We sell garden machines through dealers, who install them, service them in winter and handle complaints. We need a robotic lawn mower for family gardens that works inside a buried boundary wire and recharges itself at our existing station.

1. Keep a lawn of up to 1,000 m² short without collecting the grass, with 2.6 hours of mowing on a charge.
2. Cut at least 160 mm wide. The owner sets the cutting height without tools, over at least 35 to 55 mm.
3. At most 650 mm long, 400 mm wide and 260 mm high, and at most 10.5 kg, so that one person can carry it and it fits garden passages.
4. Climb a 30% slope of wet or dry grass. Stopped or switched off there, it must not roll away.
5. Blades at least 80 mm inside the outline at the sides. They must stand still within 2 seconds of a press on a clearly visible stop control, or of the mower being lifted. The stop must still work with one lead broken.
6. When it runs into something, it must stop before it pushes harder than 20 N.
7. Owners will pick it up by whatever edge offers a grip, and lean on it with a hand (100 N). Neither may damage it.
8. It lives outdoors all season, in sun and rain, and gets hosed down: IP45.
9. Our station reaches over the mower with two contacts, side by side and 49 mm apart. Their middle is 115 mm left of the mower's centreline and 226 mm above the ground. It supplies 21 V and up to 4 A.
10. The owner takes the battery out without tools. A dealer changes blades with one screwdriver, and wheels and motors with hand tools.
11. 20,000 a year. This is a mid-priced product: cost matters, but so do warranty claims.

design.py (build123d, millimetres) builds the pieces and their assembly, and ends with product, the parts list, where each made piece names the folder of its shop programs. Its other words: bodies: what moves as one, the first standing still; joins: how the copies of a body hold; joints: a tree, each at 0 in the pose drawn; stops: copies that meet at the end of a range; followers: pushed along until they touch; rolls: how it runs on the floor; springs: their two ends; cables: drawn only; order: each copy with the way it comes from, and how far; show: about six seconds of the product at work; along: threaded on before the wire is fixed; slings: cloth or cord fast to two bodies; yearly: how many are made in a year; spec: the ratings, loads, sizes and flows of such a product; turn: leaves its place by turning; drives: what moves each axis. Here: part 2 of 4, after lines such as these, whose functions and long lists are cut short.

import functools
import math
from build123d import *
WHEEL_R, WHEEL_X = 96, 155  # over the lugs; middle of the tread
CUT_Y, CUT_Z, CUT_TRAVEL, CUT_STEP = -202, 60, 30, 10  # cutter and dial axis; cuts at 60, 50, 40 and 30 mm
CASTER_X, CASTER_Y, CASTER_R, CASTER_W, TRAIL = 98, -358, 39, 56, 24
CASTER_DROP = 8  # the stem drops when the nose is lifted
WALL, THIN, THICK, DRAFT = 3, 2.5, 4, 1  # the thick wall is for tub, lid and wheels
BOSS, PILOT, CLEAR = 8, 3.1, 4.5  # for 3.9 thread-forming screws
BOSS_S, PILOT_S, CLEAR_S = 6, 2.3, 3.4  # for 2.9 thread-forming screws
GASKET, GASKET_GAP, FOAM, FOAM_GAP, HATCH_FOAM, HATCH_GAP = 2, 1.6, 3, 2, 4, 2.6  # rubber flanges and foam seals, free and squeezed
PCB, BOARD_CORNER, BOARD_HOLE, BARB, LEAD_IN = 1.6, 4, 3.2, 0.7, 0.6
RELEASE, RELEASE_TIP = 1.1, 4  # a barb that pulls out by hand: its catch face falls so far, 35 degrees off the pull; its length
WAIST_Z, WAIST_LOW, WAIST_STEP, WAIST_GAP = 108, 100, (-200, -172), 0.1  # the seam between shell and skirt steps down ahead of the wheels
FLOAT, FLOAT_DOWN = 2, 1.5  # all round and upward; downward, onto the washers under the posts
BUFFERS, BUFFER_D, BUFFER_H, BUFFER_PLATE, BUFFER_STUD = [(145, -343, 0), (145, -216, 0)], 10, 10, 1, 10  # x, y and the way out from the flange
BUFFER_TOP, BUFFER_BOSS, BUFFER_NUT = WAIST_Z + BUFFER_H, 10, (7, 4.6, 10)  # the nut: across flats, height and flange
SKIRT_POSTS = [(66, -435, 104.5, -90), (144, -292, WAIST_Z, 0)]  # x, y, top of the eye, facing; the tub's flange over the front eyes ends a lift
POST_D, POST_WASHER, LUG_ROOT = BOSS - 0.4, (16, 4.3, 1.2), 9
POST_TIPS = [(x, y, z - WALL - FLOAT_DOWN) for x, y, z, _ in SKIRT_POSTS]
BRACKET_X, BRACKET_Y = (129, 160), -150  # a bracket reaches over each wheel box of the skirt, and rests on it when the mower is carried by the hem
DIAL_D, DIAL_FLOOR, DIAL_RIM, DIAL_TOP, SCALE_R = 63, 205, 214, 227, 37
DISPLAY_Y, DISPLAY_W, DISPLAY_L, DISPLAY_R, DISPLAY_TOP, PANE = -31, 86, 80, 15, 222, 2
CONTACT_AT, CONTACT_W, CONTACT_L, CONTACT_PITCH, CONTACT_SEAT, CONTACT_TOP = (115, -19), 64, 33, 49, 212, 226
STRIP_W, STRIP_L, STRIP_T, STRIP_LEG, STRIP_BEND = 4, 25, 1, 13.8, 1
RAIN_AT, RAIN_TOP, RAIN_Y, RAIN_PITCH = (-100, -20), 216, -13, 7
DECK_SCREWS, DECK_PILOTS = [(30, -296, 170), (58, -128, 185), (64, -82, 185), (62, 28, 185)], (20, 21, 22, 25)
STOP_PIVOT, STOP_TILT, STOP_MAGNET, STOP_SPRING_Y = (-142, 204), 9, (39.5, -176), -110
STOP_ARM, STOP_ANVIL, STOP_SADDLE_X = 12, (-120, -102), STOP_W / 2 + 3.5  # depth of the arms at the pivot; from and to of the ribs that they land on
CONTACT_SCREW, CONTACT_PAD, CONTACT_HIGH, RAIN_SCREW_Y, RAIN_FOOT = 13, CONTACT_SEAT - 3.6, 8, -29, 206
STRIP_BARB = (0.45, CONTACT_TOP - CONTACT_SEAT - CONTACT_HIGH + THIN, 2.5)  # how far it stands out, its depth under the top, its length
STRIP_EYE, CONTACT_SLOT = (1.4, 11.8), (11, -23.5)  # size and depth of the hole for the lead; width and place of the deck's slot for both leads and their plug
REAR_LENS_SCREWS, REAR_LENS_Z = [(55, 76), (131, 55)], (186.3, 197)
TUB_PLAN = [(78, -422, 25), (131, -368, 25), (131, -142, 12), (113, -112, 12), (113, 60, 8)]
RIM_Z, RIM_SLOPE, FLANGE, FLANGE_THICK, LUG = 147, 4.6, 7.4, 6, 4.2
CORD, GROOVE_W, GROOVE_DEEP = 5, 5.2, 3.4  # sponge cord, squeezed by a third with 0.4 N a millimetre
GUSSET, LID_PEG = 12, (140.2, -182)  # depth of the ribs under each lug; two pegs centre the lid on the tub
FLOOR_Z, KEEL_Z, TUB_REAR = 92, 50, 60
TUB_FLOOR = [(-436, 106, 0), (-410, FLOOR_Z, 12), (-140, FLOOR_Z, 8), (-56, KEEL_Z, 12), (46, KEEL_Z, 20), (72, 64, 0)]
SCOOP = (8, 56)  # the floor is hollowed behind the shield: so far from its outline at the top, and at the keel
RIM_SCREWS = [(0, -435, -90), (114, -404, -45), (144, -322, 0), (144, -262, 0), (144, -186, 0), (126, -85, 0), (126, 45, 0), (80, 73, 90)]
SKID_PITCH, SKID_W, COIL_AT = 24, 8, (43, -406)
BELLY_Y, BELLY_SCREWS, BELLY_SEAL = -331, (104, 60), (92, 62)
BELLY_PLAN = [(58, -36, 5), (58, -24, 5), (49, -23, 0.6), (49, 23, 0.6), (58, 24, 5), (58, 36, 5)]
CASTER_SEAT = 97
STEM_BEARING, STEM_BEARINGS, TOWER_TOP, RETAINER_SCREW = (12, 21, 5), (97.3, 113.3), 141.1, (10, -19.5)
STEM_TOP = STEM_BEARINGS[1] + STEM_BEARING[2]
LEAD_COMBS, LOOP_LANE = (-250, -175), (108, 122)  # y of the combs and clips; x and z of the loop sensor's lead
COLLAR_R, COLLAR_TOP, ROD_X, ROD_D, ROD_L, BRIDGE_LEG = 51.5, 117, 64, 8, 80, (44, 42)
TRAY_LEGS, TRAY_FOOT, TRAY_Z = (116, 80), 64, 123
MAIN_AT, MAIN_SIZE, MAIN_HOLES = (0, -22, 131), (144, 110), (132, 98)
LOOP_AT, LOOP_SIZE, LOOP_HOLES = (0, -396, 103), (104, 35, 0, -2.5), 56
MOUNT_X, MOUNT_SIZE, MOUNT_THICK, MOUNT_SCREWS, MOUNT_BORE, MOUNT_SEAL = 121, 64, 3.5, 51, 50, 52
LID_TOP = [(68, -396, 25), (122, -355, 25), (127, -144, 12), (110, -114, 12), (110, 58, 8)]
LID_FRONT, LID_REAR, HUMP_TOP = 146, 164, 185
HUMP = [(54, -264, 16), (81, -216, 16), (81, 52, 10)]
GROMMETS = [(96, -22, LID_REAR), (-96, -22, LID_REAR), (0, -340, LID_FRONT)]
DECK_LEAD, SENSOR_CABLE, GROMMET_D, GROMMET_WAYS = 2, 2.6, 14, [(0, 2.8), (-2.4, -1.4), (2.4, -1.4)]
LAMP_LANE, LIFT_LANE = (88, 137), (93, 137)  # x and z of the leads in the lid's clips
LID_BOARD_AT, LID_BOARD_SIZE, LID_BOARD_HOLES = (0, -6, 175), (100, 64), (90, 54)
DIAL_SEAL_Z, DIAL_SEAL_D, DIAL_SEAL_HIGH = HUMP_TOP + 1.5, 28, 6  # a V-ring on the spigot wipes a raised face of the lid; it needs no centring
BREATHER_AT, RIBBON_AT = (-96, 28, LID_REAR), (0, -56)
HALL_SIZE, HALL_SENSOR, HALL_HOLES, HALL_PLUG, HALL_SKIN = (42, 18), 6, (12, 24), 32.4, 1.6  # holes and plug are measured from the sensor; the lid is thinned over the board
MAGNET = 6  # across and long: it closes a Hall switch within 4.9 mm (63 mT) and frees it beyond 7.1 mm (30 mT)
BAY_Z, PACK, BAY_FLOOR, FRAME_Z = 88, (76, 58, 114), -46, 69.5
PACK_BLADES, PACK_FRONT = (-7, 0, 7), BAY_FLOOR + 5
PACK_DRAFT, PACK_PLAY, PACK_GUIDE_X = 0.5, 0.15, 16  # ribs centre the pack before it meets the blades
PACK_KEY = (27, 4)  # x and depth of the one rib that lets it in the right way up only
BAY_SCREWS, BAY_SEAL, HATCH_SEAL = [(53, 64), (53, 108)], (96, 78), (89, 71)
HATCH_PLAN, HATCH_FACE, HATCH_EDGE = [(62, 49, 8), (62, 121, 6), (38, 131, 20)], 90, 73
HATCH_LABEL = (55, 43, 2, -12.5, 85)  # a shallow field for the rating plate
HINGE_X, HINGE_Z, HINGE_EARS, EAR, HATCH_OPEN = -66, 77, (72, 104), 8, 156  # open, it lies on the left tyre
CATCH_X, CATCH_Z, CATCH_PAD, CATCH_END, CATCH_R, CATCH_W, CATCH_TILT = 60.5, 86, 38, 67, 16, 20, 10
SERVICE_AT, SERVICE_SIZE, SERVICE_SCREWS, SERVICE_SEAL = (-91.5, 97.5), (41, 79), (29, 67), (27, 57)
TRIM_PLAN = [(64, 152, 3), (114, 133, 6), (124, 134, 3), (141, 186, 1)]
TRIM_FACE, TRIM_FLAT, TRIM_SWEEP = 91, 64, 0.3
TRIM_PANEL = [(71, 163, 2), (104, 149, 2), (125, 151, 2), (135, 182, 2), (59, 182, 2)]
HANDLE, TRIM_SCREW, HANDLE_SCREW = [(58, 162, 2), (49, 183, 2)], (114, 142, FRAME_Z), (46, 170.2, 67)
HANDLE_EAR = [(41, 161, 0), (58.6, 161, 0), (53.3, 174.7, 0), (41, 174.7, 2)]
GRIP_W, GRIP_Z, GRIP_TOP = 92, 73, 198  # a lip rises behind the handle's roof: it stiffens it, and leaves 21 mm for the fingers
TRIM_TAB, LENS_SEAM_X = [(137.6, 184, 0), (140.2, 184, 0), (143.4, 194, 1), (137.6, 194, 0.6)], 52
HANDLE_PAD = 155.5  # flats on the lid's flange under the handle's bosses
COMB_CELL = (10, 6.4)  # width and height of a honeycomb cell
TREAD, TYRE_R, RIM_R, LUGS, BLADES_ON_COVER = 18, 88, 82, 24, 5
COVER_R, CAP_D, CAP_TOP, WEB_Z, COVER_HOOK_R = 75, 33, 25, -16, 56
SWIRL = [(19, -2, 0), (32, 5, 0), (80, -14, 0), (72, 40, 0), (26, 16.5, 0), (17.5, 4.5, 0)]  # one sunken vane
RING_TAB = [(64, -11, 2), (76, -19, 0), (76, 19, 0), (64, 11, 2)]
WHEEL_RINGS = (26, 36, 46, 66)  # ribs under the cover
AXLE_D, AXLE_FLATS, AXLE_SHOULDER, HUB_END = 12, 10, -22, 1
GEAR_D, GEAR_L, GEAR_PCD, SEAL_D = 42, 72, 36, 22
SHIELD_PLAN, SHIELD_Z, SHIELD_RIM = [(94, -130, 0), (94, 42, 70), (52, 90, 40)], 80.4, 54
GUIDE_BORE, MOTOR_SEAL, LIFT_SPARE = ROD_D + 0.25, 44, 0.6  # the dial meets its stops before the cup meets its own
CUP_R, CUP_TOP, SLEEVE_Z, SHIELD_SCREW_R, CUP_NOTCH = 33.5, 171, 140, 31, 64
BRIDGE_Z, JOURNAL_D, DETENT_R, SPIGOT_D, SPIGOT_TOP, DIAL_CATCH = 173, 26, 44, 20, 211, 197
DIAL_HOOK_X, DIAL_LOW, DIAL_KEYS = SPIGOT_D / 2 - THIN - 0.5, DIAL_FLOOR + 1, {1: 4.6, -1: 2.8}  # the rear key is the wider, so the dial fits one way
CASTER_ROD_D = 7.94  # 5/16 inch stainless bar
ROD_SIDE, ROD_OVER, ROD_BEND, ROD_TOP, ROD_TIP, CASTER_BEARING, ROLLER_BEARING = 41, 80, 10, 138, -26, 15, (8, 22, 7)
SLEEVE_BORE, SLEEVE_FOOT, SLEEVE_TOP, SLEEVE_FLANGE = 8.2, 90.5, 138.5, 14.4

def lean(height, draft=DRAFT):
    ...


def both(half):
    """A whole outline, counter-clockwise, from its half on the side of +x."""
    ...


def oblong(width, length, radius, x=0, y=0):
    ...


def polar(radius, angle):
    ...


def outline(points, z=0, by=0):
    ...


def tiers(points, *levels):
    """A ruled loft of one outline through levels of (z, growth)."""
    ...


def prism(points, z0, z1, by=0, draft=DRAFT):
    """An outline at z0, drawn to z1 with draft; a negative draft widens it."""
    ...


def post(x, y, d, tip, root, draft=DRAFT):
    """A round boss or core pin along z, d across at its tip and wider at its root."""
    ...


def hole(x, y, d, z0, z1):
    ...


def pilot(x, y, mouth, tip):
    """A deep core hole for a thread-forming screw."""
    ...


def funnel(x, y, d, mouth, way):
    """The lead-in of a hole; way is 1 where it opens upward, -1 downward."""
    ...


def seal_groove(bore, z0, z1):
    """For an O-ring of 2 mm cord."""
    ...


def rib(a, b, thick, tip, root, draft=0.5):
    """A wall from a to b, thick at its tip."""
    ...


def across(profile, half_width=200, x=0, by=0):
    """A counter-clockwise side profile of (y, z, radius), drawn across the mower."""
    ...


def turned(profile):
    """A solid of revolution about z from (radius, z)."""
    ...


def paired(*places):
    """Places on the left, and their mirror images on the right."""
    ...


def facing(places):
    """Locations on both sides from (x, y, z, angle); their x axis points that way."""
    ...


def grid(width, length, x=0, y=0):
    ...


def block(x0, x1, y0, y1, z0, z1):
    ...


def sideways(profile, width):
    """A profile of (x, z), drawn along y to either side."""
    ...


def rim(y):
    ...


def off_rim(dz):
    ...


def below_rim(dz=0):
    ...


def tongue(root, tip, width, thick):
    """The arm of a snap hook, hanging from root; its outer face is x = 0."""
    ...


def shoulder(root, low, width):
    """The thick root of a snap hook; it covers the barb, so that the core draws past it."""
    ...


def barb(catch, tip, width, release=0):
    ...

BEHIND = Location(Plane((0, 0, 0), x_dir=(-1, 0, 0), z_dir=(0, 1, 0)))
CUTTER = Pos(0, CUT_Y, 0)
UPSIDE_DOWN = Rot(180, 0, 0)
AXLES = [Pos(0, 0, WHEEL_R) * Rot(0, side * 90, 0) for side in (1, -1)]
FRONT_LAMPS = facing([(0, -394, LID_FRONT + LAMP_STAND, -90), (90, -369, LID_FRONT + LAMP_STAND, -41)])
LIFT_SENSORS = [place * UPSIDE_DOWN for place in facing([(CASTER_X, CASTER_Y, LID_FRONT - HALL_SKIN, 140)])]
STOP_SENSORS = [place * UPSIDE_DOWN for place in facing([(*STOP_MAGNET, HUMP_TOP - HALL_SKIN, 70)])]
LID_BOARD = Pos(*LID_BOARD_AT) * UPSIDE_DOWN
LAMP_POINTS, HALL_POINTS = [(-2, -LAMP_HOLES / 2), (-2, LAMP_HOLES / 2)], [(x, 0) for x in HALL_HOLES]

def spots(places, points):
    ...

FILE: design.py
@functools.cache
def dial_body():
    r, low = DIAL_D / 2, DIAL_LOW
    grip = lambda wall: Solid.make_loft(
        [
            outline(both([(9.5, -r + 2, 2.5), (6.5, r - 2, 2.5)]), DIAL_RIM - 1.5 - 2 * wall, -wall),
            outline(both([(6.5, -r + 8, 2.5), (4, r - 21, 2.5)]), DIAL_TOP - wall, -wall * 0.9),
        ]
    )
    with BuildPart() as room:
        add([turned([(0, 190), (r - THIN + 0.3, 190), (r - THIN - 0.3, DIAL_RIM - THIN), (0, DIAL_RIM - 1.2)]), grip(THIN)])
        # A hub with four keys sits on the spigot, and two hooks reach into it
        hub = post(0, 0, SPIGOT_D + 4, low, DIAL_TOP, 0.6) - post(0, 0, SPIGOT_D - 0.4, DIAL_TOP, low - 1, 0.6)
        hook_key = prism([(x, y, 0) for x, y in ((-0.95, -3.3), (3.6, -3.3), (3.6, -1.7), (1.05, -1.7), (1.05, 1.7), (3.6, 1.7), (3.6, 3.3), (-0.95, 3.3))], low, DIAL_TOP, draft=-0.5)
        hooks = [place * solid for place in facing([(DIAL_HOOK_X, 0, 0, 0)]) for solid in (tongue(DIAL_TOP, DIAL_CATCH - RELEASE_TIP, 5, 1.3), hook_key)]
        add([hub, *hooks, *(rib((0, side * 7.4), (0, side * 11), width, low, DIAL_TOP, 0.7) for side, width in DIAL_KEYS.items())], mode=Mode.SUBTRACT)
    with BuildPart() as dial:
        add([turned([(0, 192), (15, 192), (15, low), (r, low), (r - 0.2, DIAL_RIM - 2), (r - 2, DIAL_RIM), (0, DIAL_RIM + 1.5)]), grip(0)])
        add(room.part, mode=Mode.SUBTRACT)
    return dial.part


def make_dial():
    with BuildPart() as dial:
        add(dial_body())
        with Locations(*facing([(DIAL_HOOK_X, 0, 0, 0)])):
            add(barb(DIAL_CATCH - 0.05, DIAL_CATCH - RELEASE_TIP, 5, RELEASE))
    return dial.part


def make_contact_block():
    """Both leads are soldered into the eyes of the contacts, and the hollow is then potted; the resin is not drawn."""
    plan, top, ridge = oblong(CONTACT_W, CONTACT_L, 4), CONTACT_HIGH, CONTACT_TOP - STRIP_T - CONTACT_SEAT
    strips = [x for x, in paired((CONTACT_PITCH / 2,))]
    with BuildPart() as contact_block:
        add(tiers(plan, (0, 0), (top - 1, -0.2), (top, -1.2)))
        add(prism(plan, -1, top - THIN, -THIN), mode=Mode.SUBTRACT)
        add([prism(oblong(STRIP_W + 0.3, STRIP_L, 0, x), top - 0.5, ridge) & across(oblong(STRIP_L - 2 * STRIP_T, 2 * ridge, STRIP_BEND)) for x in strips])
        add([prism(oblong(2.4, STRIP_L - 6, 0, x + side * 3.3), top - 0.5, top + 2.5, draft=8) for x in strips for side in (1, -1)])
        add([post(x, 0, BOSS_S, 0, top - 1) for x, in paired((CONTACT_SCREW,))])
        add([hole(x, 0, PILOT_S, -1, top - 1.5) for x, in paired((CONTACT_SCREW,))], mode=Mode.SUBTRACT)
        with BuildSketch(Plane.XY.offset(1)):
            with GridLocations(CONTACT_PITCH, STRIP_L - STRIP_T, 2, 2):
                Rectangle(STRIP_W, STRIP_T)
        extrude(amount=top + 1, mode=Mode.SUBTRACT)
    return contact_block.part


def make_contact_strip():
    with BuildPart() as strip:
        with BuildSketch(Plane.YZ):
            RectangleRounded(STRIP_L, 4 * STRIP_LEG, STRIP_BEND + STRIP_T, align=(Align.CENTER, Align.MAX))
            with Locations((0, -STRIP_T)):
                RectangleRounded(STRIP_L - 2 * STRIP_T, 4 * STRIP_LEG, STRIP_BEND, align=(Align.CENTER, Align.MAX), mode=Mode.SUBTRACT)
            Rectangle(2 * STRIP_L, STRIP_LEG, align=(Align.CENTER, Align.MAX), mode=Mode.INTERSECT)
        extrude(amount=STRIP_W / 2, both=True)
        out, deep, long = STRIP_BARB  # barbs on both edges of each leg anchor it under the block's roof
        harpoon = [(STRIP_W / 2, -deep - long), (STRIP_W / 2 + out, -deep - 0.5), (STRIP_W / 2 + out, -deep), (-STRIP_W / 2 - out, -deep), (-STRIP_W / 2 - out, -deep - 0.5), (-STRIP_W / 2, -deep - long)]
        with GridLocations(0, STRIP_L - STRIP_T, 1, 2):
            add(sideways(harpoon, STRIP_T))
        with BuildSketch(Plane.XZ):
            with Locations((0, -STRIP_EYE[1])):
                Circle(STRIP_EYE[0] / 2)
        extrude(amount=STRIP_L, both=True, mode=Mode.SUBTRACT)
    return strip.part


def make_rain_sensor():
    """The electrodes are crimped to their leads and pressed in from below, and the hollow is then potted; the resin is not drawn."""
    plan, top, screw = oblong(22, 16, 4.8), RAIN_TOP + 0.5 - RAIN_FOOT, RAIN_SCREW_Y - RAIN_Y
    with BuildPart() as sensor:
        add(prism(plan, -THIN, top, 0.15))
        with BuildSketch():
            with Locations((0, screw + 4)):
                SlotCenterToCenter(8, 8, rotation=90)
            with Locations((0, screw)):
                Circle(CLEAR_S / 2, mode=Mode.SUBTRACT)
        extrude(amount=-THIN)
        add(prism(plan, -4, top - THIN, -2), mode=Mode.SUBTRACT)
        add([post(x, 0, 5.5, 2, top - 1) for x, in paired((RAIN_PITCH / 2,))])
        add([solid for x, in paired((RAIN_PITCH / 2,)) for solid in (hole(x, 0, 2.44, 0, top + 1), post(x, 0, 2.6, top - 3, 0))], mode=Mode.SUBTRACT)
    return sensor.part


def tail_face(x):
    return TRIM_FACE - max(abs(x) - TRIM_FLAT, 0) * TRIM_SWEEP


def make_rear_lens():
    low, high = REAR_LENS_Z
    half = TRIM_TAB[0][0] - 0.6
    plan = both([(half, 40, 0), (half, tail_face(half) - 1, 3), (TRIM_FLAT, TRIM_FACE - 1, 30)])
    with BuildPart() as lens:
        add(prism(plan, low, high))
        add([prism(plan, low - 1, high - THIN, -THIN), prism(both([(half + 5, 30, 0), (half + 5, 52, 0), (half - 10, 52, 0), (half - 10, 64.6, 0), (TRIM_FLAT - 2, TRIM_FACE - 7, 0)]), high + 1, low - 1, draft=-1)], mode=Mode.SUBTRACT)
        add([prism(oblong(1.2, 2, 0, x, TRIM_FACE - 0.5), low - 1, high + 1, draft=-1) for x, in paired((LENS_SEAM_X,))], mode=Mode.SUBTRACT)  # seams between its three fields
        with BuildSketch(Plane.XY.offset(high)):  # ears
            with Locations(*paired(*REAR_LENS_SCREWS)):
                with Locations((0, 4.5)):
                    SlotCenterToCenter(9, 7.6, rotation=90)
        extrude(amount=-THIN)
        add([hole(x, y, CLEAR_S, high - THIN - 1, high + 1) for x, y in paired(*REAR_LENS_SCREWS)], mode=Mode.SUBTRACT)
    return lens.part


def behind_tail(depth):
    """All that lies ahead of the swept tail face, less so much."""
    return sideways([(-160, 0), (160, 0), *((x, tail_face(x) - depth) for x in (160, TRIM_FLAT, -TRIM_FLAT, -160))], 500)


def honeycomb():
    width, height = COMB_CELL
    panel = Face(outline(TRIM_PANEL, 0, -1.6))
    cells = []
    for column in range(9):
        for row in range(7):
            x, y = 63 + column * (width * 0.75 + 1.3), 149.5 + (row + column % 2 / 2) * (height + 1.3)
            corners = [(x + i * width / 4, y + k * height / 2) for i, k in ((2, 0), (1, 1), (-1, 1), (-2, 0), (-1, -1), (1, -1))]
            cell = Face(Wire.make_polygon(corners)) & panel
            if cell and cell.area > 14:
                cells.append(Solid.extrude(Pos(0, 0, 50) * cell.face(), (0, 0, 50)))
    return cells


def make_rear_trim():
    plan, handle = both(TRIM_PLAN), both(HANDLE)
    mirrored = lambda solids: [s for solid in solids for s in (solid, solid.mirror(Plane.YZ))]
    (screw_x, screw_y, screw_z), roof = TRIM_SCREW, HANDLE[-1][1]
    with BuildPart() as room:
        add(prism(plan, 50, 95, -THIN + 0.3))
        add(behind_tail(WALL + 0.6), mode=Mode.INTERSECT)
        add(behind_tail(6))
        add([prism(handle, HANDLE_SCREW[2], 95, THIN - 0.4, -0.5), prism(oblong(GRIP_W + 8, 6, 1, 0, roof + 3), GRIP_Z - 1, 95, draft=-4), *(post(x, screw_y, 13, screw_z, 95) for x, in paired((screw_x,)))], mode=Mode.SUBTRACT)
    with BuildPart() as trim:
        add(prism(plan, 55, 95, 0.3))
        add(room.part, mode=Mode.SUBTRACT)
        add(mirrored([prism(TRIM_TAB, 55, 95) - behind_tail(6)]))
        add(behind_tail(0), mode=Mode.INTERSECT)
        add([prism(handle, 60, 96, -0.2, -1), *(post(x, screw_y, 8.6, screw_z + THIN, 95) for x, in paired((screw_x,)))], mode=Mode.SUBTRACT)
        add(prism(oblong(GRIP_W, GRIP_TOP - roof - 1.5, 1, 0, (GRIP_TOP + roof + 1.5) / 2), GRIP_Z - 1, GRIP_Z + THICK))
        finger_room = [(roof - 9.5, 65, 0), (GRIP_TOP + 2, 65, 0), (GRIP_TOP + 2, GRIP_Z, 0), (roof + 1, GRIP_Z, 2), (roof - 1, GRIP_Z + 2.4, 0)]
        add(across(finger_room, HANDLE[0][0]), mode=Mode.SUBTRACT)
        add([solid - behind_tail(0.8) for solid in mirrored([prism(TRIM_PANEL, 50, 96, 0, 0)])], mode=Mode.SUBTRACT)
        add(Compound(mirrored(honeycomb())) - behind_tail(1.7), mode=Mode.SUBTRACT)
        with BuildSketch(Plane.XY.offset(HANDLE_SCREW[2])):
            ear = Face(outline(HANDLE_EAR))
            add([ear, Rot(0, 180, 0) * ear])
        extrude(amount=WALL)
        add([hole(x, y, CLEAR, z - 1, z + 4) for x, y, z in paired(TRIM_SCREW, HANDLE_SCREW)], mode=Mode.SUBTRACT)
    return trim.part

# ---------------------------------------------------------------- chassis
def tub_mass(wall):
    """The tub as a solid body, or with a wall taken off, the room in it."""
    top = 6 + wall
    with BuildPart() as mass:
        add(tiers(both(TUB_PLAN), (off_rim(-110), -lean(110) - wall), (off_rim(top), lean(top) - wall)))
        add(across([*TUB_FLOOR, (72, 180, 0), (-436, 180, 0)], by=-wall), mode=Mode.INTERSECT)
        add(sideways([(-200, 111.5 + wall * 1.2), (-100, KEEL_Z - 0.01 + wall * 1.2), (0, -11.5), (100, KEEL_Z - 0.01 + wall * 1.2), (200, 111.5 + wall * 1.2), (200, 200), (-200, 200)], 1000), mode=Mode.INTERSECT)
        flare = (SCOOP[1] - SCOOP[0]) / (FLOOR_Z - KEEL_Z)
        scoop = tiers(both(SHIELD_PLAN), (KEEL_Z - 7, SCOOP[1] + 7 * flare + 1.5 * wall), (FLOOR_Z - 1.5 + wall * 0.8, SCOOP[0] + 1.5 * flare + wall * 0.6), (FLOOR_Z + wall, SCOOP[0] - 3))
        add(CUTTER * scoop & block(-200, 200, TUB_FLOOR[2][0] - 10, 0, 0, 200), mode=Mode.SUBTRACT)
        add([prism(oblong(104, 30, 3, 0, TUB_REAR - 16.7), KEEL_Z + wall, 70, -wall, -1), *(prism(oblong(22, 24, 9, x, y), FLOOR_Z - 5 + wall, 104, -wall, -3) for x, y in paired(COIL_AT))])
        recesses = [prism(oblong(120, 74, 28, x, y), CASTER_SEAT + wall, 85, wall, -20) for x, y in paired((CASTER_X + 30, CASTER_Y))]
        add([*recesses, Pos(0, BELLY_Y, 0) * prism(both(BELLY_PLAN), FLOOR_Z + THIN + FOAM_GAP + wall, 85, 0.4 + wall * 0.75, -1)], mode=Mode.SUBTRACT)
    return mass.part


def lugs(screws, top, bottom, draft, half=4.8):
    """Ears round the rim, each reaching back into the flange."""
    out = []
    for place in facing([(x, y, 0, angle) for x, y, angle in screws]):
        y = place.position.Y
        out.append(place * prism([(half, -half, half - 0.4), (half, half, half - 0.4), (-7.2, half + 3.2, 0), (-7.2, -half - 3.2, 0)], top(y), bottom(y), draft=draft))
    return out


def gussets(screws):
    """Two ribs in a V from the wall to the tip of each lug."""
    out = []
    for place in facing([(x, y, 0, angle) for x, y, angle in screws]):
        top = rim(place.position.Y)
        wedge = sideways([(-16, top - GUSSET - 1), (2, top - LUG + 0.6), (2, top + 2), (-16, top + 2)], 30)
        out += [place * (rib((-14.5, side * 9.4), (1.5, side * 4.9), 1.4, top - GUSSET - 2, top + 1) & wedge) for side in (1, -1)]
    return out


@functools.cache
def tub_body():
    plan, floor = both(TUB_PLAN), FLOOR_Z + WALL
    lift_legs, tray_legs = grid(2 * BRIDGE_LEG[0], 2 * BRIDGE_LEG[1], 0, CUT_Y), grid(*TRAY_LEGS)
    belly, stems, rods = grid(*BELLY_SCREWS, 0, BELLY_Y), paired((CASTER_X, CASTER_Y)), paired((ROD_X, CUT_Y))
    loop = paired((LOOP_HOLES / 2, LOOP_AT[1]))
    retainers = [(x + dx, y + dy) for x, y in stems for dx, dy in paired(RETAINER_SCREW)]
    seat_r, ring_z = STEM_BEARING[1] / 2, COLLAR_TOP + GASKET_GAP
    with BuildPart() as tub:
        add([tub_mass(0), tiers(plan, (off_rim(1), FLANGE), (off_rim(-FLANGE_THICK), FLANGE - 0.15))])
        add(tub_mass(THICK), mode=Mode.SUBTRACT)
        add([*lugs(RIM_SCREWS, off_rim(1), off_rim(-LUG), DRAFT), *gussets(RIM_SCREWS[:-1])])
        skid_x = [k * SKID_PITCH for k in range(-2, 3)]
        skids = [Solid.make_loft([outline(oblong(SKID_W, 33, 3, x, 41.5), KEEL_Z + 1), outline(oblong(SKID_W - 2, 16, 2, x, 47), KEEL_Z - 4)]) for x in skid_x]
        skid_cores = [Solid.make_loft([outline(oblong(4, 26, 1.2, x, 40.6), KEEL_Z + 8), outline(oblong(2.6, 14, 0.8, x, 46), KEEL_Z - 1)]) for x in skid_x]
        trim_bosses = [prism(oblong(8.4, 15, 0, x, TRIM_SCREW[2] - 7.5), TRIM_SCREW[1] - 4.2, rim(60) - 3.6, draft=-0.5) for x, in paired((TRIM_SCREW[0],))]
        brackets = [rib(*((side * x, BRACKET_Y) for x in BRACKET_X), THIN, WAIST_LOW + FLOAT, rim(BRACKET_Y) + 1) for side in (1, -1)]
        bosses = [post(x, y, BOSS - 0.4, ring_z, floor - 1, 0.5) for x, y in lift_legs] + [post(x, y, BOSS, TRAY_FOOT, KEEL_Z + 1) for x, y in tray_legs]
        bosses += [post(x, y, BOSS - 0.4, FLOOR_Z + 15, FLOOR_Z + THIN) for x, y in belly] + [post(x, y, BOSS_S, LOOP_AT[2], floor - 1) for x, y in loop]
        seats = [post(x, y, 13.4, SLEEVE_Z - CUT_TRAVEL - LIFT_SPARE, floor - 1) for x, y in rods] + [post(x, y, BOSS, CASTER_SEAT + 13, CASTER_SEAT + 1) for x, y in retainers]
        collar = post(0, CUT_Y, 2 * (COLLAR_R + WALL), COLLAR_TOP, floor - 1)
        ribs = [CUTTER * rib(polar(COLLAR_R + 2, a), polar(reach, a), 1.5, tip, floor - 1) for base, reach, tip in ((0, 86, 106), (43.7, 58.5, 114), (90, 84, 104), (136.3, 58.5, 114)) for a in (base, base + 180)]
        ribs += [rib((x, -286), (x, -146), 1.5, floor + 7, floor - 1) for x, in paired((85,))]
        ribs += [rib((side * 46, y), (side * 103, y), 1.8, KEEL_Z + 21, KEEL_Z + 3) for y in (-22, 0, 22) for side in (1, -1)]
        ribs += [Pos(x, y, 0) * rib(polar(12.5, a), polar(22, a), 1.5, STEM_TOP - 6, CASTER_SEAT + 1) for x, y in stems for a in (90, 270, 180 * (x > 0))]
        add([*skids, *trim_bosses, *brackets, *bosses, *seats, collar, *ribs])
        add(below_rim(), mode=Mode.INTERSECT)
        # A closed tower over each caster's stem, and combs whose slots the lid shuts
        tower = turned([(0, CASTER_SEAT + 1), (14.1, CASTER_SEAT + 1), (13.7, STEM_TOP + 2), (11.5, STEM_TOP + 5), (11.2, TOWER_TOP - 9), (9.1, TOWER_TOP - 6), (8.9, TOWER_TOP - 1), (7.9, TOWER_TOP), (0, TOWER_TOP)])
        combs = [rib((LOOP_LANE[0] - 5, y), (LOOP_LANE[0] + 5, y), 1.6, LID_FRONT - THICK - 0.7, floor - 1, 0.6) for y in LEAD_COMBS]
        add([*(Pos(x, y, 0) * tower for x, y in stems), *combs])
        slots = [prism(oblong(SENSOR_CABLE + 0.1, 6, 0, LOOP_LANE[0], y), LOOP_LANE[1] - 1.5, LID_FRONT, draft=-0.6) for y in LEAD_COMBS]
        groove = tiers(plan, (off_rim(-GROOVE_DEEP), GROOVE_W - 0.05), (off_rim(1), GROOVE_W + 0.08)) - tiers(plan, (off_rim(-5), 0.1), (off_rim(2), -0.1))
        openings = [post(0, CUT_Y, 2 * COLLAR_R, COLLAR_TOP + 1, 85), prism(oblong(BELLY_SEAL[0] - 12, BELLY_SEAL[1] - 12, 5, 0, BELLY_Y), 102, 90, draft=-1)]
        bearing_seats = [(seat_r + LEAD_IN, 90), (seat_r + LEAD_IN, CASTER_SEAT), (seat_r + 0.06, CASTER_SEAT + 0.5), (seat_r + 0.02, STEM_BEARINGS[0] + 6), (seat_r - 0.03, STEM_BEARINGS[1] - 1), (seat_r - 0.03, STEM_TOP)]
        bores = [Pos(x, y, 0) * turned([(0, 90), *bearing_seats, (9.2, STEM_TOP), (8.9, TOWER_TOP - 10), (7, TOWER_TOP - 7), (6.9, TOWER_TOP - 1.5), (0, TOWER_TOP - 1.5)]) for x, y in stems]
        peg_holes = [prism(oblong(long, 3.2, 1.5, x, y), rim(y) - 3, rim(y) + 1, draft=-1) for (x, y), long in zip(paired(LID_PEG), (3.2, 4.2))]  # the far one is a slot
        pilots = [pilot(x, y, ring_z + 1, floor) for x, y in lift_legs] + [hole(x, y, PILOT, CASTER_SEAT - 1, CASTER_SEAT + 10.8) for x, y in retainers] + [hole(x, y, PILOT, KEEL_Z + 3.2, 70) for x, y in tray_legs] + [hole(x, y, PILOT, 90, FLOOR_Z + 13.6) for x, y in belly]
        pilots += [hole(x, y, PILOT_S, floor - 0.6, 110) for x, y in loop] + [cut for x, y in rods for cut in (hole(x, y, ROD_D - 0.08, floor, 115), funnel(x, y, ROD_D, SLEEVE_Z - CUT_TRAVEL - LIFT_SPARE, 1))] + [hole(x, y, CLEAR, 100, 160) for x, y, _ in paired(*RIM_SCREWS)]
        add([groove, *skid_cores, *slots, *openings, *bores, *peg_holes, *pilots], mode=Mode.SUBTRACT)
    return tub.part


def bay_opening(by):
    return oblong(PACK[0] + 10 + 2 * by, PACK[1] + 10 + 2 * by, 6 + by, 0, BAY_Z)


def tub_rear_cuts():
    service = oblong(SERVICE_SEAL[0] - 9, SERVICE_SEAL[1] - 9, 3, *SERVICE_AT)
    cuts = [prism(bay_opening(0), 52, 75, draft=-0.5), prism(service, 53, 75, draft=-0.5)]
    cuts += [hole(x, y, PILOT, FRAME_Z - 10.7, 75) for x, y in paired(*BAY_SCREWS)] + [hole(x, y, PILOT, z - 11.5, 75) for x, y, z in paired(TRIM_SCREW)]
    cuts += [hole(x, y, PILOT_S, FRAME_Z - THIN - 7.7, 75) for x, y in grid(*SERVICE_SCREWS, *SERVICE_AT)]
    return [BEHIND * cut for cut in cuts]


def tub_side_cuts(axle):
    return [axle * cut for cut in (post(0, 0, MOUNT_BORE, 106, 125, 0.5), *(hole(x, y, PILOT, MOUNT_X - 10.1, 125) for x, y in grid(MOUNT_SCREWS, MOUNT_SCREWS)))]


def make_tub():
    seat, wall = FRAME_Z - FOAM_GAP, TUB_REAR - 2.5
    with BuildPart() as tub:
        add(tub_body())
        # Seats on the rear and side walls
        rear = [prism(bay_opening(3.4), seat, wall, draft=-0.5), prism(oblong(*SERVICE_SEAL, 7, *SERVICE_AT), seat - THIN, wall, -0.6, -0.5)]
        rear += [post(x, y, BOSS, FRAME_Z, wall) for x, y in paired(*BAY_SCREWS)] + [post(x, y, BOSS_S - 0.4, FRAME_Z - THIN, wall - 0.4) for x, y in grid(*SERVICE_SCREWS, *SERVICE_AT)]
        sides = [post(0, 0, MOUNT_BORE + 8.6, MOUNT_X, 111), *(post(x, y, BOSS, MOUNT_X, 110.6) for x, y in grid(MOUNT_SCREWS, MOUNT_SCREWS))]
        add([*(BEHIND * solid for solid in rear), *(axle * solid for axle in AXLES for solid in sides)])
        add([*tub_rear_cuts(), *(cut for axle in AXLES for cut in tub_side_cuts(axle))], mode=Mode.SUBTRACT)
    return tub.part


def make_rim_seal():
    path = outline(both(TUB_PLAN), off_rim(CORD / 2 - GROOVE_DEEP), GROOVE_W / 2)
    with BuildPart() as seal:
        with BuildSketch(Plane(path @ 0, z_dir=path % 0)):
            Circle(CORD / 2)
        sweep(path=path)
    return seal.part


def lid_mass(wall):
    roof = [(-450, 90, 0), (90, 90, 0), (90, LID_REAR, 0), (-122, LID_REAR, 8), (-160, LID_FRONT, 8), (-450, LID_FRONT, 0)]
    with BuildPart() as mass:
        add(Solid.make_loft([outline(both(TUB_PLAN), off_rim(-2 - wall / 3), -wall - 0.2 * bool(wall)), outline(both(LID_TOP), 170, -wall * 1.15)]))
        add(across(roof, by=-wall), mode=Mode.INTERSECT)
        wells = [post(x, y, 18 - 2 * wall, z - wall, LID_FRONT - 6, 2) for x, y, z in paired(DECK_SCREWS[0])]
        add([tiers(both(HUMP), (LID_FRONT - 6, 1 - wall), (HUMP_TOP - 2 - wall * 0.6, -wall), (HUMP_TOP - wall, -2 - wall * 0.6)), *wells])
    return mass.part


@functools.cache
def lid_body():
    stop_y, stop_z = STOP_PIVOT
    halls, lamps, stands = spots(LIFT_SENSORS + STOP_SENSORS, HALL_POINTS), spots(FRONT_LAMPS, LAMP_POINTS), spots([LID_BOARD], grid(*LID_BOARD_HOLES))
    rim_screws, posts, buffers = paired(*RIM_SCREWS), paired(*POST_TIPS), paired(*BUFFERS)
    with BuildPart() as lid:
        add([lid_mass(0), tiers(both(TUB_PLAN), (off_rim(-1), FLANGE), (off_rim(WALL), FLANGE - 0.1))])
        add(lugs([*RIM_SCREWS, *((x, y, angle) for x, y, _, angle in SKIRT_POSTS)], off_rim(-2), off_rim(WALL + 0.9), DRAFT))
        add(lugs(BUFFERS, off_rim(-2), off_rim(WALL + 0.9), DRAFT, BUFFER_BOSS / 2 + 0.8))
        add(below_rim(), mode=Mode.SUBTRACT)
        add(lid_mass(THICK), mode=Mode.SUBTRACT)
        bosses = [post(x, y, BOSS - 0.4, rim(y) + 11.8, rim(y) + 1) for x, y, _ in rim_screws]
        bosses += [solid for x, y, z in posts for solid in (post(x, y, POST_D, z, rim(y) + 1, 0.5), post(x, y, POST_D, rim(y) + 5, rim(y) + 1))]
        bosses += [solid for x, y, _ in buffers for solid in (post(x, y, BUFFER_BOSS, BUFFER_TOP, rim(y) + 1, 0.5), post(x, y, BUFFER_BOSS, max(rim(y) + 5, BUFFER_TOP + BUFFER_STUD + THIN), rim(y) + 1))]
        bosses += [post(x, y, BOSS_S, z + 10, z + 1) for x, y, z in halls]
        bosses += [solid for x, y, z in lamps for solid in (post(x, y, BOSS_S, z, LID_FRONT - 1), post(x, y, BOSS_S, z - 10, LID_FRONT - 1))]
        bosses += [post(x, y, BOSS_S, z, HUMP_TOP - 3) for x, y, z in stands] + [post(x, y, 2.9, rim(y) - 2.6, rim(y) + 1, 1.5) for x, y in paired(LID_PEG)]
        # The stop bar's saddles and anvils stand on the full wall, behind the beds of its sensors
        saddles = [rib((x, stop_y - 5.5), (x, stop_y + 16), 3.2, stop_z - 0.4, HUMP_TOP - 1) for x, in paired((STOP_SADDLE_X,))]
        anvils = [rib((x, STOP_ANVIL[0]), (x, STOP_ANVIL[1]), WALL, stop_z - STOP_ARM * math.cos(math.radians(STOP_TILT)), HUMP_TOP - 1) for x, in paired(STOP_MAGNET[:1])]
        clips = [rib((side * (LAMP_LANE[0] - 4), y), (side * (LIFT_LANE[0] + 4), y), 2, LIFT_LANE[1] - 3, LID_FRONT - 3) for y in LEAD_COMBS for side in (1, -1)]
        seats = [post(0, CUT_Y, DIAL_SEAL_D + 8, DIAL_SEAL_Z, HUMP_TOP - 1, 30), post(0, STOP_SPRING_Y, 8.2, HUMP_TOP + 3, HUMP_TOP - 1)]
        pads = [block(x - 6.5, x + 6.5, TUB_PLAN[-1][1] - 2, z, HANDLE_PAD - 2, HANDLE_PAD) for x, _, z in paired(HANDLE_SCREW)]
        add([*bosses, *saddles, *anvils, *clips, *seats, *pads])
        pilots = [hole(x, y, PILOT, rim(y) - 3, rim(y) + 10) for x, y, _ in rim_screws] + [pilot(x, y, z - 1, rim(y) + 1) for x, y, z in posts]
        pilots += [cut for x, y, _ in buffers for cut in (hole(x, y, 4.94, BUFFER_TOP - 1, BUFFER_TOP + 6), post(x, y, 4.2, max(rim(y) + 1, BUFFER_TOP + BUFFER_STUD + 0.8), BUFFER_TOP))]
        pilots += [hole(x, y, PILOT_S, z - 1, z + 8.5) for x, y, z in halls + stands] + [hole(x, y, PILOT_S, z - 8.5, z + 1) for x, y, z in lamps]
        ways = [hole(x, y, d, z - THICK - 0.5, z + 1) for d, places in ((CLEAR, paired(*DECK_SCREWS)), (GROMMET_D, GROMMETS), (12, [BREATHER_AT])) for x, y, z in places]
        ways += [prism(oblong(30, 14, 3, *RIBBON_AT), HUMP_TOP + 1, HUMP_TOP - 5), hole(0, CUT_Y, SPIGOT_D + 2, 178, 190), post(0, CUT_Y, DIAL_SEAL_D + 4, DIAL_SEAL_Z - WALL, 180, 30), post(0, STOP_SPRING_Y, 5, HUMP_TOP, 190)]
        lanes = [*paired((*LIFT_LANE, SENSOR_CABLE)), (-LAMP_LANE[0], LAMP_LANE[1], DECK_LEAD)]
        ways += [prism(oblong(d - 0.1, 6, 0, x, y), z + d / 2 + 0.2, z - 4, draft=-0.5) for x, z, d in lanes for y in LEAD_COMBS]  # the clips pinch their leads
        journals = [across([(stop_y - 2.7, stop_z - 2.7, 2.6), (stop_y + 2.7, stop_z - 2.7, 2.6), (stop_y + 2.8, stop_z + 1, 0), (stop_y - 2.8, stop_z + 1, 0)], 3, x) for x, in paired((STOP_SADDLE_X,))]
        beds = [place * prism(oblong(*HALL_SIZE, BOARD_CORNER, HALL_SIZE[0] / 2 - HALL_SENSOR), 0, THICK, 0.5, -5) for place in LIFT_SENSORS + STOP_SENSORS]
        add([*pilots, *ways, *journals, *beds], mode=Mode.SUBTRACT)
    return lid.part


def make_lid():
    with BuildPart() as lid:
        add(lid_body())
        add([BEHIND * post(x, y, BOSS, z, HUMP[-1][1] - 1.5) for x, y, z in paired(HANDLE_SCREW)])
        add([BEHIND * hole(x, y, PILOT, z - 14, z + 1) for x, y, z in paired(HANDLE_SCREW)], mode=Mode.SUBTRACT)
    return lid.part


def seal_frame(width, length, radius, band, thick):
    with BuildPart() as seal:
        with BuildSketch():
            RectangleRounded(width, length, radius)
            RectangleRounded(width - 2 * band, length - 2 * band, max(radius - band, 2), mode=Mode.SUBTRACT)
        extrude(amount=thick)
    return seal.part


SEALS = {  # width, length, corner radius, band, thickness
    "belly": (*BELLY_SEAL, 10, 5, FOAM),
    "service": (*SERVICE_SEAL, 7.5, 4.5, FOAM),
    "bay": (*BAY_SEAL, 11, 5, FOAM),
    "hatch": (*HATCH_SEAL, 8, 4.5, HATCH_FOAM),
    "display": (DISPLAY_W + 8, DISPLAY_L + 8, DISPLAY_R + 4, 5, FOAM),
}


def make_belly_gasket():
    return seal_frame(*SEALS["belly"])


def make_service_gasket():
    return seal_frame(*SEALS["service"])


def make_bay_gasket():
    return seal_frame(*SEALS["bay"])


def make_hatch_gasket():
    return seal_frame(*SEALS["hatch"])


def make_display_gasket():
    return seal_frame(*SEALS["display"])


def make_belly_cover():
    with BuildPart() as cover:
        with BuildSketch():
            add(Face(outline(both(BELLY_PLAN))))
            with GridLocations(*BELLY_SCREWS, 2, 2):
                Circle(CLEAR / 2, mode=Mode.SUBTRACT)
        extrude(amount=THIN)
        rim_plan = oblong(BELLY_SEAL[0] - 13, BELLY_SEAL[1] - 13, 4.5)  # locates it and keeps it flat on the gasket
        add(prism(rim_plan, THIN, THIN + 9, draft=0.6) - prism(rim_plan, THIN, THIN + 10, -1.7, -0.6))
    return cover.part


def make_service_cover():
    plan = oblong(*SERVICE_SIZE, 4)
    with BuildPart() as cover:
        add(tiers(plan, (-8.5, 0), (-0.8, -0.15), (0, -0.9)))
        add(prism(plan, -9, -THIN, -2), mode=Mode.SUBTRACT)
        with GridLocations(*SERVICE_SCREWS, 2, 2):
            Hole(CLEAR_S / 2)
    return cover.part


def make_motor_mount():
    r = MOUNT_BORE / 2 - 0.2
    with BuildPart() as mount:
        add([prism(oblong(MOUNT_SIZE, MOUNT_SIZE, 6.5), 0, MOUNT_THICK), turned([(0, -5), (r - LEAD_IN, -5), (r, LEAD_IN - 5), (r + 0.08, 0), (0, 0)]), post(0, 0, SEAL_D + 4.4, 10.5, 1)])
        add([rib(polar(12.5, a), polar(30, a), 1.6, MOUNT_THICK + 3, 1) for a in (45, 135, 225, 315)])
        add([seal_groove(MOUNT_SEAL, -1, 1.5), post(0, 0, GEAR_D + 1, 0, -6)], mode=Mode.SUBTRACT)
        # The seal is pressed in from the motor's side, up to a shoulder, with its lip toward the wheel
        add([hole(0, 0, SEAL_D - 0.2, -1, 9), funnel(0, 0, SEAL_D - 0.2, 0, -1), hole(0, 0, AXLE_D + 2, 8, 11)], mode=Mode.SUBTRACT)
        with GridLocations(MOUNT_SCREWS, MOUNT_SCREWS, 2, 2), Locations((0, 0, 10)):
            Hole(CLEAR / 2, 20)
        with PolarLocations(GEAR_PCD / 2, 4), Locations((0, 0, 10)):
            Hole(CLEAR / 2, 20)
    return mount.part


def make_board_tray():
    x, y, board_z = MAIN_AT
    plate, stands = oblong(MAIN_SIZE[0] + 4, 130, 8, x, y + 6), grid(*MAIN_HOLES, x, y)
    with BuildPart() as tray:
        add([prism(plate, TRAY_Z + THIN, TRAY_Z), *(post(*leg, 13.4, TRAY_FOOT, TRAY_Z + 1) for leg in grid(*TRAY_LEGS))])
        add([solid for stand in stands for solid in (post(*stand, BOSS_S, board_z, TRAY_Z + 1), post(*stand, BOSS_S, board_z - 10, TRAY_Z + 1))])
        add([post(x, y + dy, 3.5, board_z, TRAY_Z + 1) for dy in (-MAIN_HOLES[1] / 2, 0, 42)])
        wells = [solid for leg in grid(*TRAY_LEGS) for solid in (post(*leg, 8.6, TRAY_FOOT + WALL, TRAY_Z + 4), hole(*leg, CLEAR, TRAY_FOOT - 1, TRAY_FOOT + 4))]
        windows = [prism(oblong(34, 70, 6, x + dx, y), TRAY_Z + 4, TRAY_Z - 1) for dx in (-26, 26)]
        add([*wells, *windows, *(hole(*stand, PILOT_S, board_z - 8.5, board_z + 1) for stand in stands)], mode=Mode.SUBTRACT)
    return tray.part


# ---------------------------------------------------------------- battery bay, hatch and catch, as seen from behind
def pin_hole(x, z, d, y0, y1):
    """A hole upward in the mower, for a hinge pin."""
    return Solid.make_cylinder(d / 2, abs(y1 - y0), Plane((x, min(y0, y1), z), z_dir=(0, 1, 0)))


def hinge_holes(d, reach):
    return [pin_hole(HINGE_X, HINGE_Z, d, y + side * reach[0], y + side * reach[1]) for y, side in zip(HINGE_EARS, (-1, 1))]


def catch_holes(d, reach):
    return [pin_hole(CATCH_X, CATCH_Z, d, BAY_Z + side * reach[0], BAY_Z + side * reach[1]) for side in (-1, 1)]


def pack_growth(z):
    """The pack narrows toward its blades, as the bay does."""
    return -lean(PACK_FRONT + PACK[2] - z, PACK_DRAFT)


@functools.cache
def battery_bay_body():
    room, face = oblong(PACK[0] + 1, PACK[1] + 1, 3.5, 0, BAY_Z), FRAME_Z + WALL
    socket, (key_x, key_deep), roof = paired((16, BAY_Z)), PACK_KEY, BAY_Z + PACK[1] / 2
    with BuildPart() as guides:
        add([rib((x, BAY_Z - PACK[1]), (x, BAY_Z + PACK[1]), 1.2, face + 2, BAY_FLOOR - 1) for x, in paired((PACK_GUIDE_X,))])
        add(rib((-PACK[0], BAY_Z), (PACK[0], BAY_Z), 1.2, face + 2, BAY_FLOOR - 1))
        add(tiers(oblong(*PACK[:2], 5, 0, BAY_Z), *((z, pack_growth(z) + PACK_PLAY) for z in (BAY_FLOOR - 2, face - 12)), (face + 3, WALL - 1)), mode=Mode.SUBTRACT)
        add(rib((key_x, roof - key_deep), (key_x, roof + WALL), 1.6, face - 1, BAY_FLOOR - 1))
    with BuildPart() as bay:
        add([prism(room, BAY_FLOOR - THIN, face, THIN, -0.5), prism(both(HATCH_PLAN), face, FRAME_Z)])  # the box
        add([prism(oblong(124, 2.4, 0.8, 0, HATCH_PLAN[0][1] - 0.6), face, FRAME_Z - 8.5), *(prism(oblong(SKID_W - 1, 3, 1, k * SKID_PITCH, HATCH_PLAN[0][1] - 1.6), face, FRAME_Z - 8.5) for k in range(-2, 3))])
        add([prism(oblong(11, 12, 0, HINGE_X + 1.1, y + side * (EAR / 2 + 6.3)), face, FRAME_Z) for y, side in zip(HINGE_EARS, (-1, 1))])
        add([rib((HINGE_X - 3.8, y + side * (EAR / 2 + 10.2)), (HINGE_X + 16, y + side * (EAR / 2 + 10.2)), 2.4, FRAME_Z - 6.5, FRAME_Z + 1, DRAFT) for y, side in zip(HINGE_EARS, (-1, 1))])
        ear = Solid.extrude(Plane.XZ.offset(-6) * Face(outline(both([(3.5, -5.5, 0), (3.35, 3.4, 3.2)]))), (0, -12, 0))
        add([Pos(HINGE_X, y + side * (EAR / 2 + 6.3), HINGE_Z) * ear & prism(oblong(20, 11.8, 0, HINGE_X, y + side * (EAR / 2 + 6.3)), face - 1.5, 90, draft=0.5) for y, side in zip(HINGE_EARS, (-1, 1))])
        add([post(x, y, BOSS_S, BAY_FLOOR - 9, BAY_FLOOR - 1) for x, y in socket])
        cuts = [prism(room, BAY_FLOOR, face + 1, 0, -PACK_DRAFT) - guides.part, prism(oblong(20, 10, 2, 0, BAY_Z), BAY_FLOOR + 1, BAY_FLOOR - 4)]
        add([*cuts, *(hole(x, y, CLEAR, 65, 75) for x, y in paired(*BAY_SCREWS)), *(hole(x, y, PILOT_S, BAY_FLOOR - 7.8, BAY_FLOOR + 1) for x, y in socket)], mode=Mode.SUBTRACT)
    return bay.part


def make_battery_bay():
    with BuildPart() as bay:
        add(battery_bay_body())
        add(hinge_holes(2.94, (3, 18)), mode=Mode.SUBTRACT)
    return bay.part


def catch_plan(gap):
    """The keyhole outline of the catch: a round pad and a neck."""
    x, y, r, half, end = CATCH_PAD, BAY_Z, CATCH_R, CATCH_W / 2, CATCH_END + 3 * gap
    return [(x - r - 2 * gap, y - r, r * 0.85), (x + 8, y - r, 7), (x + 15, y - half, 3), (end, y - half, 1.5), (end, y + half, 1.5), (x + 15, y + half, 3), (x + 8, y + r, 7), (x - r - 2 * gap, y + r, r * 0.85)]


@functools.cache
def hatch_body():
    plan, step, recess = both(HATCH_PLAN), HATCH_FACE - 5, HATCH_FACE - 9.5
    bulge = [(48, 59, 5), (48, 110, 5), (27, 121, 14)]
    seal = oblong(HATCH_SEAL[0] - 2.2, HATCH_SEAL[1] - 2.2, 6.9, 0, BAY_Z)
    mass = lambda wall: tiers(plan, (HATCH_EDGE - wall, -wall), (step - 2.5 - wall / 2, -wall - 0.3), (step - wall, -3 - wall / 2)) + tiers(both(bulge), (step - 4, 4 - wall * 1.2), (HATCH_FACE - wall, -wall * 0.8))
    with BuildPart() as room:
        add(mass(THIN))
        seal_rib = prism(seal, FRAME_Z + WALL + HATCH_GAP, 92, 0, -0.5) - prism(seal, 70, 88, -2.2, 0.5)
        pack_stops = [rib((-28, BAY_Z + y), (14, BAY_Z + y), 1.3, PACK_FRONT + PACK[2] + 0.6, 92, 0.6) for y in (-22, 22)]
        add([seal_rib, *pack_stops, prism(catch_plan(0.5), recess - 2, 92, 2.5, -1), post(CATCH_PAD, BAY_Z, 11, recess - 5, recess)], mode=Mode.SUBTRACT)
    with BuildPart() as hatch:
        add(mass(0))
        add(room.part, mode=Mode.SUBTRACT)
        add([prism(oblong(9.6, EAR, 0, HINGE_X + 1.2, y), HATCH_EDGE, HINGE_Z + 3.6, draft=0.5) for y in HINGE_EARS])
        add([prism(oblong(6.6, 5.4, 0, CATCH_X, BAY_Z + side * (CATCH_W / 2 + 3.3)), HATCH_EDGE, HATCH_FACE - 0.6, draft=0.5) for side in (-1, 1)])
        add([prism(oblong(14, 5, 0, CATCH_X - 8, BAY_Z + side * (CATCH_W / 2 + 3.3)), step - 1, HATCH_FACE - 0.8) for side in (-1, 1)])
        add([prism(catch_plan(0.5), recess, 92, 0.4, -1), post(CATCH_PAD, BAY_Z, 7, recess - 3, recess + 1), prism(oblong(*HATCH_LABEL), HATCH_FACE - 0.3, 92, draft=-10)], mode=Mode.SUBTRACT)
    return hatch.part


def make_hatch():
    with BuildPart() as hatch:
        add(hatch_body())
        add([*hinge_holes(3.25, (-5, 5)), *catch_holes(2.44, (9, 17))], mode=Mode.SUBTRACT)
    return hatch.part


CATCH_HOOK, CATCH_TOOTH = HATCH_PLAN[0][0] + 0.5, (14, 5.2)  # the hook's inner face; width and height of its tooth

@functools.cache
def catch_body():
    top = HATCH_FACE + 1
    with BuildPart() as catch:
        add(tiers(catch_plan(0), (top - 3.5, 0), (top - 0.8, -0.1), (top, -0.9)))
        add(tiers(catch_plan(0), (top - 0.7, -3.6), (top + 0.1, -2.8)) & block(0, CATCH_END - 8, 0, 200, 0, 200), mode=Mode.SUBTRACT)
        # Knuckle, hook and spring peg
        add([prism(oblong(8.6, CATCH_W - 0.4, 0, CATCH_X + 1.2, BAY_Z), top - 3, CATCH_Z - 3, draft=0.5), post(CATCH_PAD, BAY_Z, 4.6, top - 6, top - 3)])
        add(prism(oblong(3.2, CATCH_W - 4, 0, CATCH_HOOK + 1.5, BAY_Z), CATCH_Z - 2, FRAME_Z - CATCH_TOOTH[1] - 0.3, draft=0.5))
    return catch.part


def make_catch():
    with BuildPart() as catch:
        add(catch_body())
        # The tooth ends under the pivot, so that a pull on the hatch draws it in
        tooth = [(CATCH_HOOK + 0.5, FRAME_Z - 0.05), (CATCH_X, FRAME_Z - 0.05), (CATCH_X, FRAME_Z - 0.8), (CATCH_HOOK + 0.5, FRAME_Z - CATCH_TOOTH[1])]
        add(Pos(0, BAY_Z, 0) * sideways(tooth, CATCH_TOOTH[0]))
        add(pin_hole(CATCH_X, CATCH_Z, 2.75, BAY_Z - 11, BAY_Z + 11), mode=Mode.SUBTRACT)
    return catch.part


# ---------------------------------------------------------------- drive wheels
def flatted(d, flats, z0, z1):
    return hole(0, 0, d, z0, z1) & block(-flats / 2, flats / 2, -d, d, z0, z1)


def make_wheel():
    face, web = TREAD - 4, WEB_Z + THICK
    section = [(5, AXLE_SHOULDER), (9, AXLE_SHOULDER), (9.2, WEB_Z - 1.5), (11, WEB_Z), (RIM_R - 6, WEB_Z), (RIM_R - 4, -TREAD), (RIM_R - 0.3, -TREAD), (RIM_R, 0), (RIM_R - 0.25, face)]
    section += [(RIM_R - WALL - 0.3, face), (RIM_R - THICK, web), (9.3, web), (9, HUB_END), (5, HUB_END)]
    with BuildPart() as wheel:
        add([turned(section), hole(0, 0, 12, AXLE_SHOULDER, HUB_END)])
        with PolarLocations(0, 12, 15):  # ribs under the cover
            add(rib((8, 0), (RIM_R - 2, 0), 2.2, HUB_END - 1, web - 1))
        add([Rot(0, 0, angle) * rib((WHEEL_RINGS[0], 0), (RIM_R - 2, 0), 2.2, HUB_END - 1, web - 1) for angle in range(0, 360, 30) if angle % 90])
        add([turned([(r - 1.2, web - 1), (r + 1.2, web - 1), (r + 1, 4), (r - 1, 4)]) for r in WHEEL_RINGS])
        lead_in = funnel(0, 0, AXLE_D + 0.1, AXLE_SHOULDER, -1) & flatted(2 * AXLE_D, AXLE_FLATS + 0.1, AXLE_SHOULDER - 1, 0)
        add([flatted(AXLE_D + 0.1, AXLE_FLATS + 0.1, AXLE_SHOULDER - 1, HUB_END + 1), lead_in], mode=Mode.SUBTRACT)
        with BuildSketch(Plane.XY.offset(WEB_Z)):
            with PolarLocations(COVER_HOOK_R - 1.7, 4):
                Rectangle(3.7, 8.8)
        extrude(amount=THICK, mode=Mode.SUBTRACT)
    return wheel.part


def make_tyre():
    band = [(RIM_R - 0.3, -TREAD), (TYRE_R - 1.6, -TREAD), (TYRE_R - 0.7, 1 - TREAD), (TYRE_R, 0), (TYRE_R - 0.7, TREAD - 1), (TYRE_R - 1.6, TREAD), (RIM_R, TREAD), (RIM_R - 0.25, TREAD - 4), (RIM_R, 0)]
    tooth = lambda tip, foot, z: outline([(TYRE_R - 3, -foot, 0), (tip, -0.9, 0), (tip, 0.9, 0), (TYRE_R - 3, foot, 0)], z)
    lug = Solid.make_loft([tooth(WHEEL_R, 5, -2), tooth(WHEEL_R - 0.6, 4.4, TREAD - 0.3)])
    with BuildPart() as tyre:
        add(turned(band))
        with PolarLocations(0, LUGS):
            add(lug)
        with PolarLocations(0, LUGS, 180 / LUGS):
            add(UPSIDE_DOWN * lug)
    return tyre.part


def cover_mass(wall):
    top = TREAD - wall
    face = [(0, -30), (COVER_R + wall, -30), (COVER_R + wall, top), (29, top), (CAP_D / 2 + 3.5 - wall, top - 5.5), (CAP_D / 2 + 0.4 - wall, top - 5.5), (CAP_D / 2 - wall, CAP_TOP - 1.5 - wall), (CAP_D / 2 - 1.5 - wall, CAP_TOP - wall), (0, CAP_TOP - wall)]
    floor = Rot(0, 0, 9) * sideways([(0, top - 8.5), (30, top - 8.5), (COVER_R - 2, top - 0.4), (100, top - 0.4), (100, 30), (0, 30)], 120) - post(0, 0, CAP_D + 3.4 - 2 * wall, 31, 0)
    vane = prism(SWIRL, TREAD + 1, 2, 1.2 + wall * 0.9, 7) & floor
    with BuildPart() as mass:
        add(turned(face))
        with PolarLocations(0, BLADES_ON_COVER, 180 / BLADES_ON_COVER - 9):
            add(vane, mode=Mode.SUBTRACT)
    return mass.part


@functools.cache
def wheel_cover_body():
    with BuildPart() as room:
        add(cover_mass(THIN - 0.3))
        with PolarLocations(COVER_HOOK_R, 4):  # hooks
            add([tongue(TREAD, WEB_Z - 3.5, 8, 2), shoulder(TREAD, WEB_Z + THICK + 0.05, 8)], mode=Mode.SUBTRACT)
    with BuildPart() as cover:
        add(cover_mass(0))
        add(room.part, mode=Mode.SUBTRACT)
        with PolarLocations(0, BLADES_ON_COVER):
            add(prism(RING_TAB, TREAD + 1, 8, 0.3, -1), mode=Mode.SUBTRACT)
    return cover.part


def make_wheel_cover():
    with BuildPart() as cover:
        add(wheel_cover_body())
        with PolarLocations(COVER_HOOK_R, 4):
            add(barb(WEB_Z - 0.05, WEB_Z - 3.5, 8))
    return cover.part


def make_wheel_ring():
    seat, top = TREAD - 4, TREAD + 0.5
    section = [(COVER_R - 2.5, seat - 1.6), (RIM_R - WALL - 0.7, seat - 1.6), (RIM_R - WALL - 0.6, seat), (RIM_R - 0.6, seat), (RIM_R - 0.7, top - 0.8), (RIM_R - 1.5, top), (COVER_R + 0.4, top), (COVER_R + 0.3, seat + 0.25), (COVER_R - 2.5, seat + 0.25)]
    with BuildPart() as ring:
        add(turned(section))
        with PolarLocations(0, BLADES_ON_COVER):
            add(prism(RING_TAB, seat - 1.6, top - 0.01) & hole(0, 0, 2 * COVER_R + 3, 0, 30))
        with PolarLocations(0, BLADES_ON_COVER):
            add(tiers([(68, -8.5, 1), (75.5, -13, 1), (75.5, 13, 1), (68, 8.5, 1)], (top - 2.4, -0.4), (top + 0.2, 1.6)), mode=Mode.SUBTRACT)
    return ring.part


# ---------------------------------------------------------------- casters
def make_caster_half():
    side, seat = CASTER_W / 2, CASTER_BEARING
    with BuildPart() as half:
        with BuildSketch(Plane.XZ):
            with BuildLine():
                ThreePointArc((CASTER_R, 0), (CASTER_R - 1.9, 14), (CASTER_R - 6, side - 2))
                Polyline((CASTER_R - 6, side - 2), (CASTER_R - 8, side), (CASTER_R - 11, side), (17, seat + 7), (11.4, seat + 7), (11.005, seat + 6.5), (10.94, seat), (9.6, seat), (9.6, seat - THIN))
                Polyline((9.6, seat - THIN), (13.6, seat - THIN), (13.8, seat + 4), (17.5, seat + 4), (CASTER_R - 10.2, side - WALL), (CASTER_R - 8.8, side - 3.4))
                ThreePointArc((CASTER_R - 8.8, side - 3.4), (CASTER_R - 4.9, 13.4), (CASTER_R - WALL, 0))
                Line((CASTER_R - WALL, 0), (CASTER_R, 0))
            make_face()
        revolve(axis=Axis.Z)
        with PolarLocations(0, 3, 30):  # ribs that centre the other half
            add(rib((CASTER_R - 8, 0), (CASTER_R - WALL - 0.2, 0), 1.5, -2.5, 0))
            add(Solid.make_loft([outline(oblong(6.8, 1.6, 0, CASTER_R - 4.8), 0), outline(oblong(5, 1.85, 0, CASTER_R - 6.1), 13), outline(oblong(2.4, 2.1, 0, CASTER_R - 8.4), side - 3)], ruled=True))
    return half.part


ROD_PATH = [(ROD_TIP, TRAIL, CASTER_R), (ROD_SIDE, TRAIL, CASTER_R), (ROD_SIDE, 0, ROD_OVER), (0, 0, ROD_OVER), (0, 0, ROD_TOP)]
ROD_PIN_D, ROD_PIN_L, SHIM = 2.5, (12, 16), 1
STEM_PIN_Z = STEM_TOP + CASTER_DROP + ROD_PIN_D / 2  # the pin carries the mower at the top of the sleeve's slot, and drops onto the upper bearing
ROD_PINS = [Pos(CASTER_BEARING + ROLLER_BEARING[2] + SHIM + ROD_PIN_D / 2, TRAIL, CASTER_R) * Rot(90, 0, 0), Pos(0, 0, STEM_PIN_Z) * Rot(0, 90, 0)]  # behind the roller and through the stem
MAGNET_BORE, DRILL_POINT = MAGNET + 0.1, 118


def make_caster_rod():
    with BuildPart() as rod:
        with BuildLine() as path:
            FilletPolyline(*ROD_PATH, radius=ROD_BEND)
        with BuildSketch(Plane(ROD_PATH[0], z_dir=(1, 0, 0))):
            Circle(CASTER_ROD_D / 2)
        sweep(path=path.wire())
        chamfer([rod.edges().sort_by(Axis.Z)[-1], rod.edges().sort_by(Axis.X)[0]], 0.5)
        with Locations(*ROD_PINS):
            Cylinder(ROD_PIN_D / 2, 10, mode=Mode.SUBTRACT)
        r, floor = MAGNET_BORE / 2, ROD_TOP - MAGNET  # the magnet's pocket
        add(turned([(0, floor - lean(r, 90 - DRILL_POINT / 2)), (r, floor), (r, ROD_TOP + 1), (0, ROD_TOP + 1)]), mode=Mode.SUBTRACT)
    return rod.part


def stem_slot():
    low, high = STEM_TOP - 0.5, STEM_PIN_Z + ROD_PIN_D / 2
    return across(oblong(ROD_PIN_D + 0.3, high - low, ROD_PIN_D / 2 + 0.05, 0, (low + high) / 2), SLEEVE_FLANGE / 2)


def make_stem_sleeve():
    r, flange, low = STEM_BEARING[0] / 2 + 0.02, SLEEVE_FLANGE / 2, STEM_BEARINGS[0]
    outside = [(flange, SLEEVE_FOOT), (flange, low), (r, low), (r, STEM_TOP), (r - 0.2, STEM_TOP + 2), (r - 0.2, SLEEVE_TOP - LEAD_IN), (r - 0.2 - LEAD_IN, SLEEVE_TOP)]
    with BuildPart() as sleeve:
        add(turned([*outside, (SLEEVE_BORE / 2, SLEEVE_TOP), (SLEEVE_BORE / 2, SLEEVE_FOOT + LEAD_IN), (SLEEVE_BORE / 2 + LEAD_IN, SLEEVE_FOOT)]))
        add(stem_slot(), mode=Mode.SUBTRACT)
    return sleeve.part
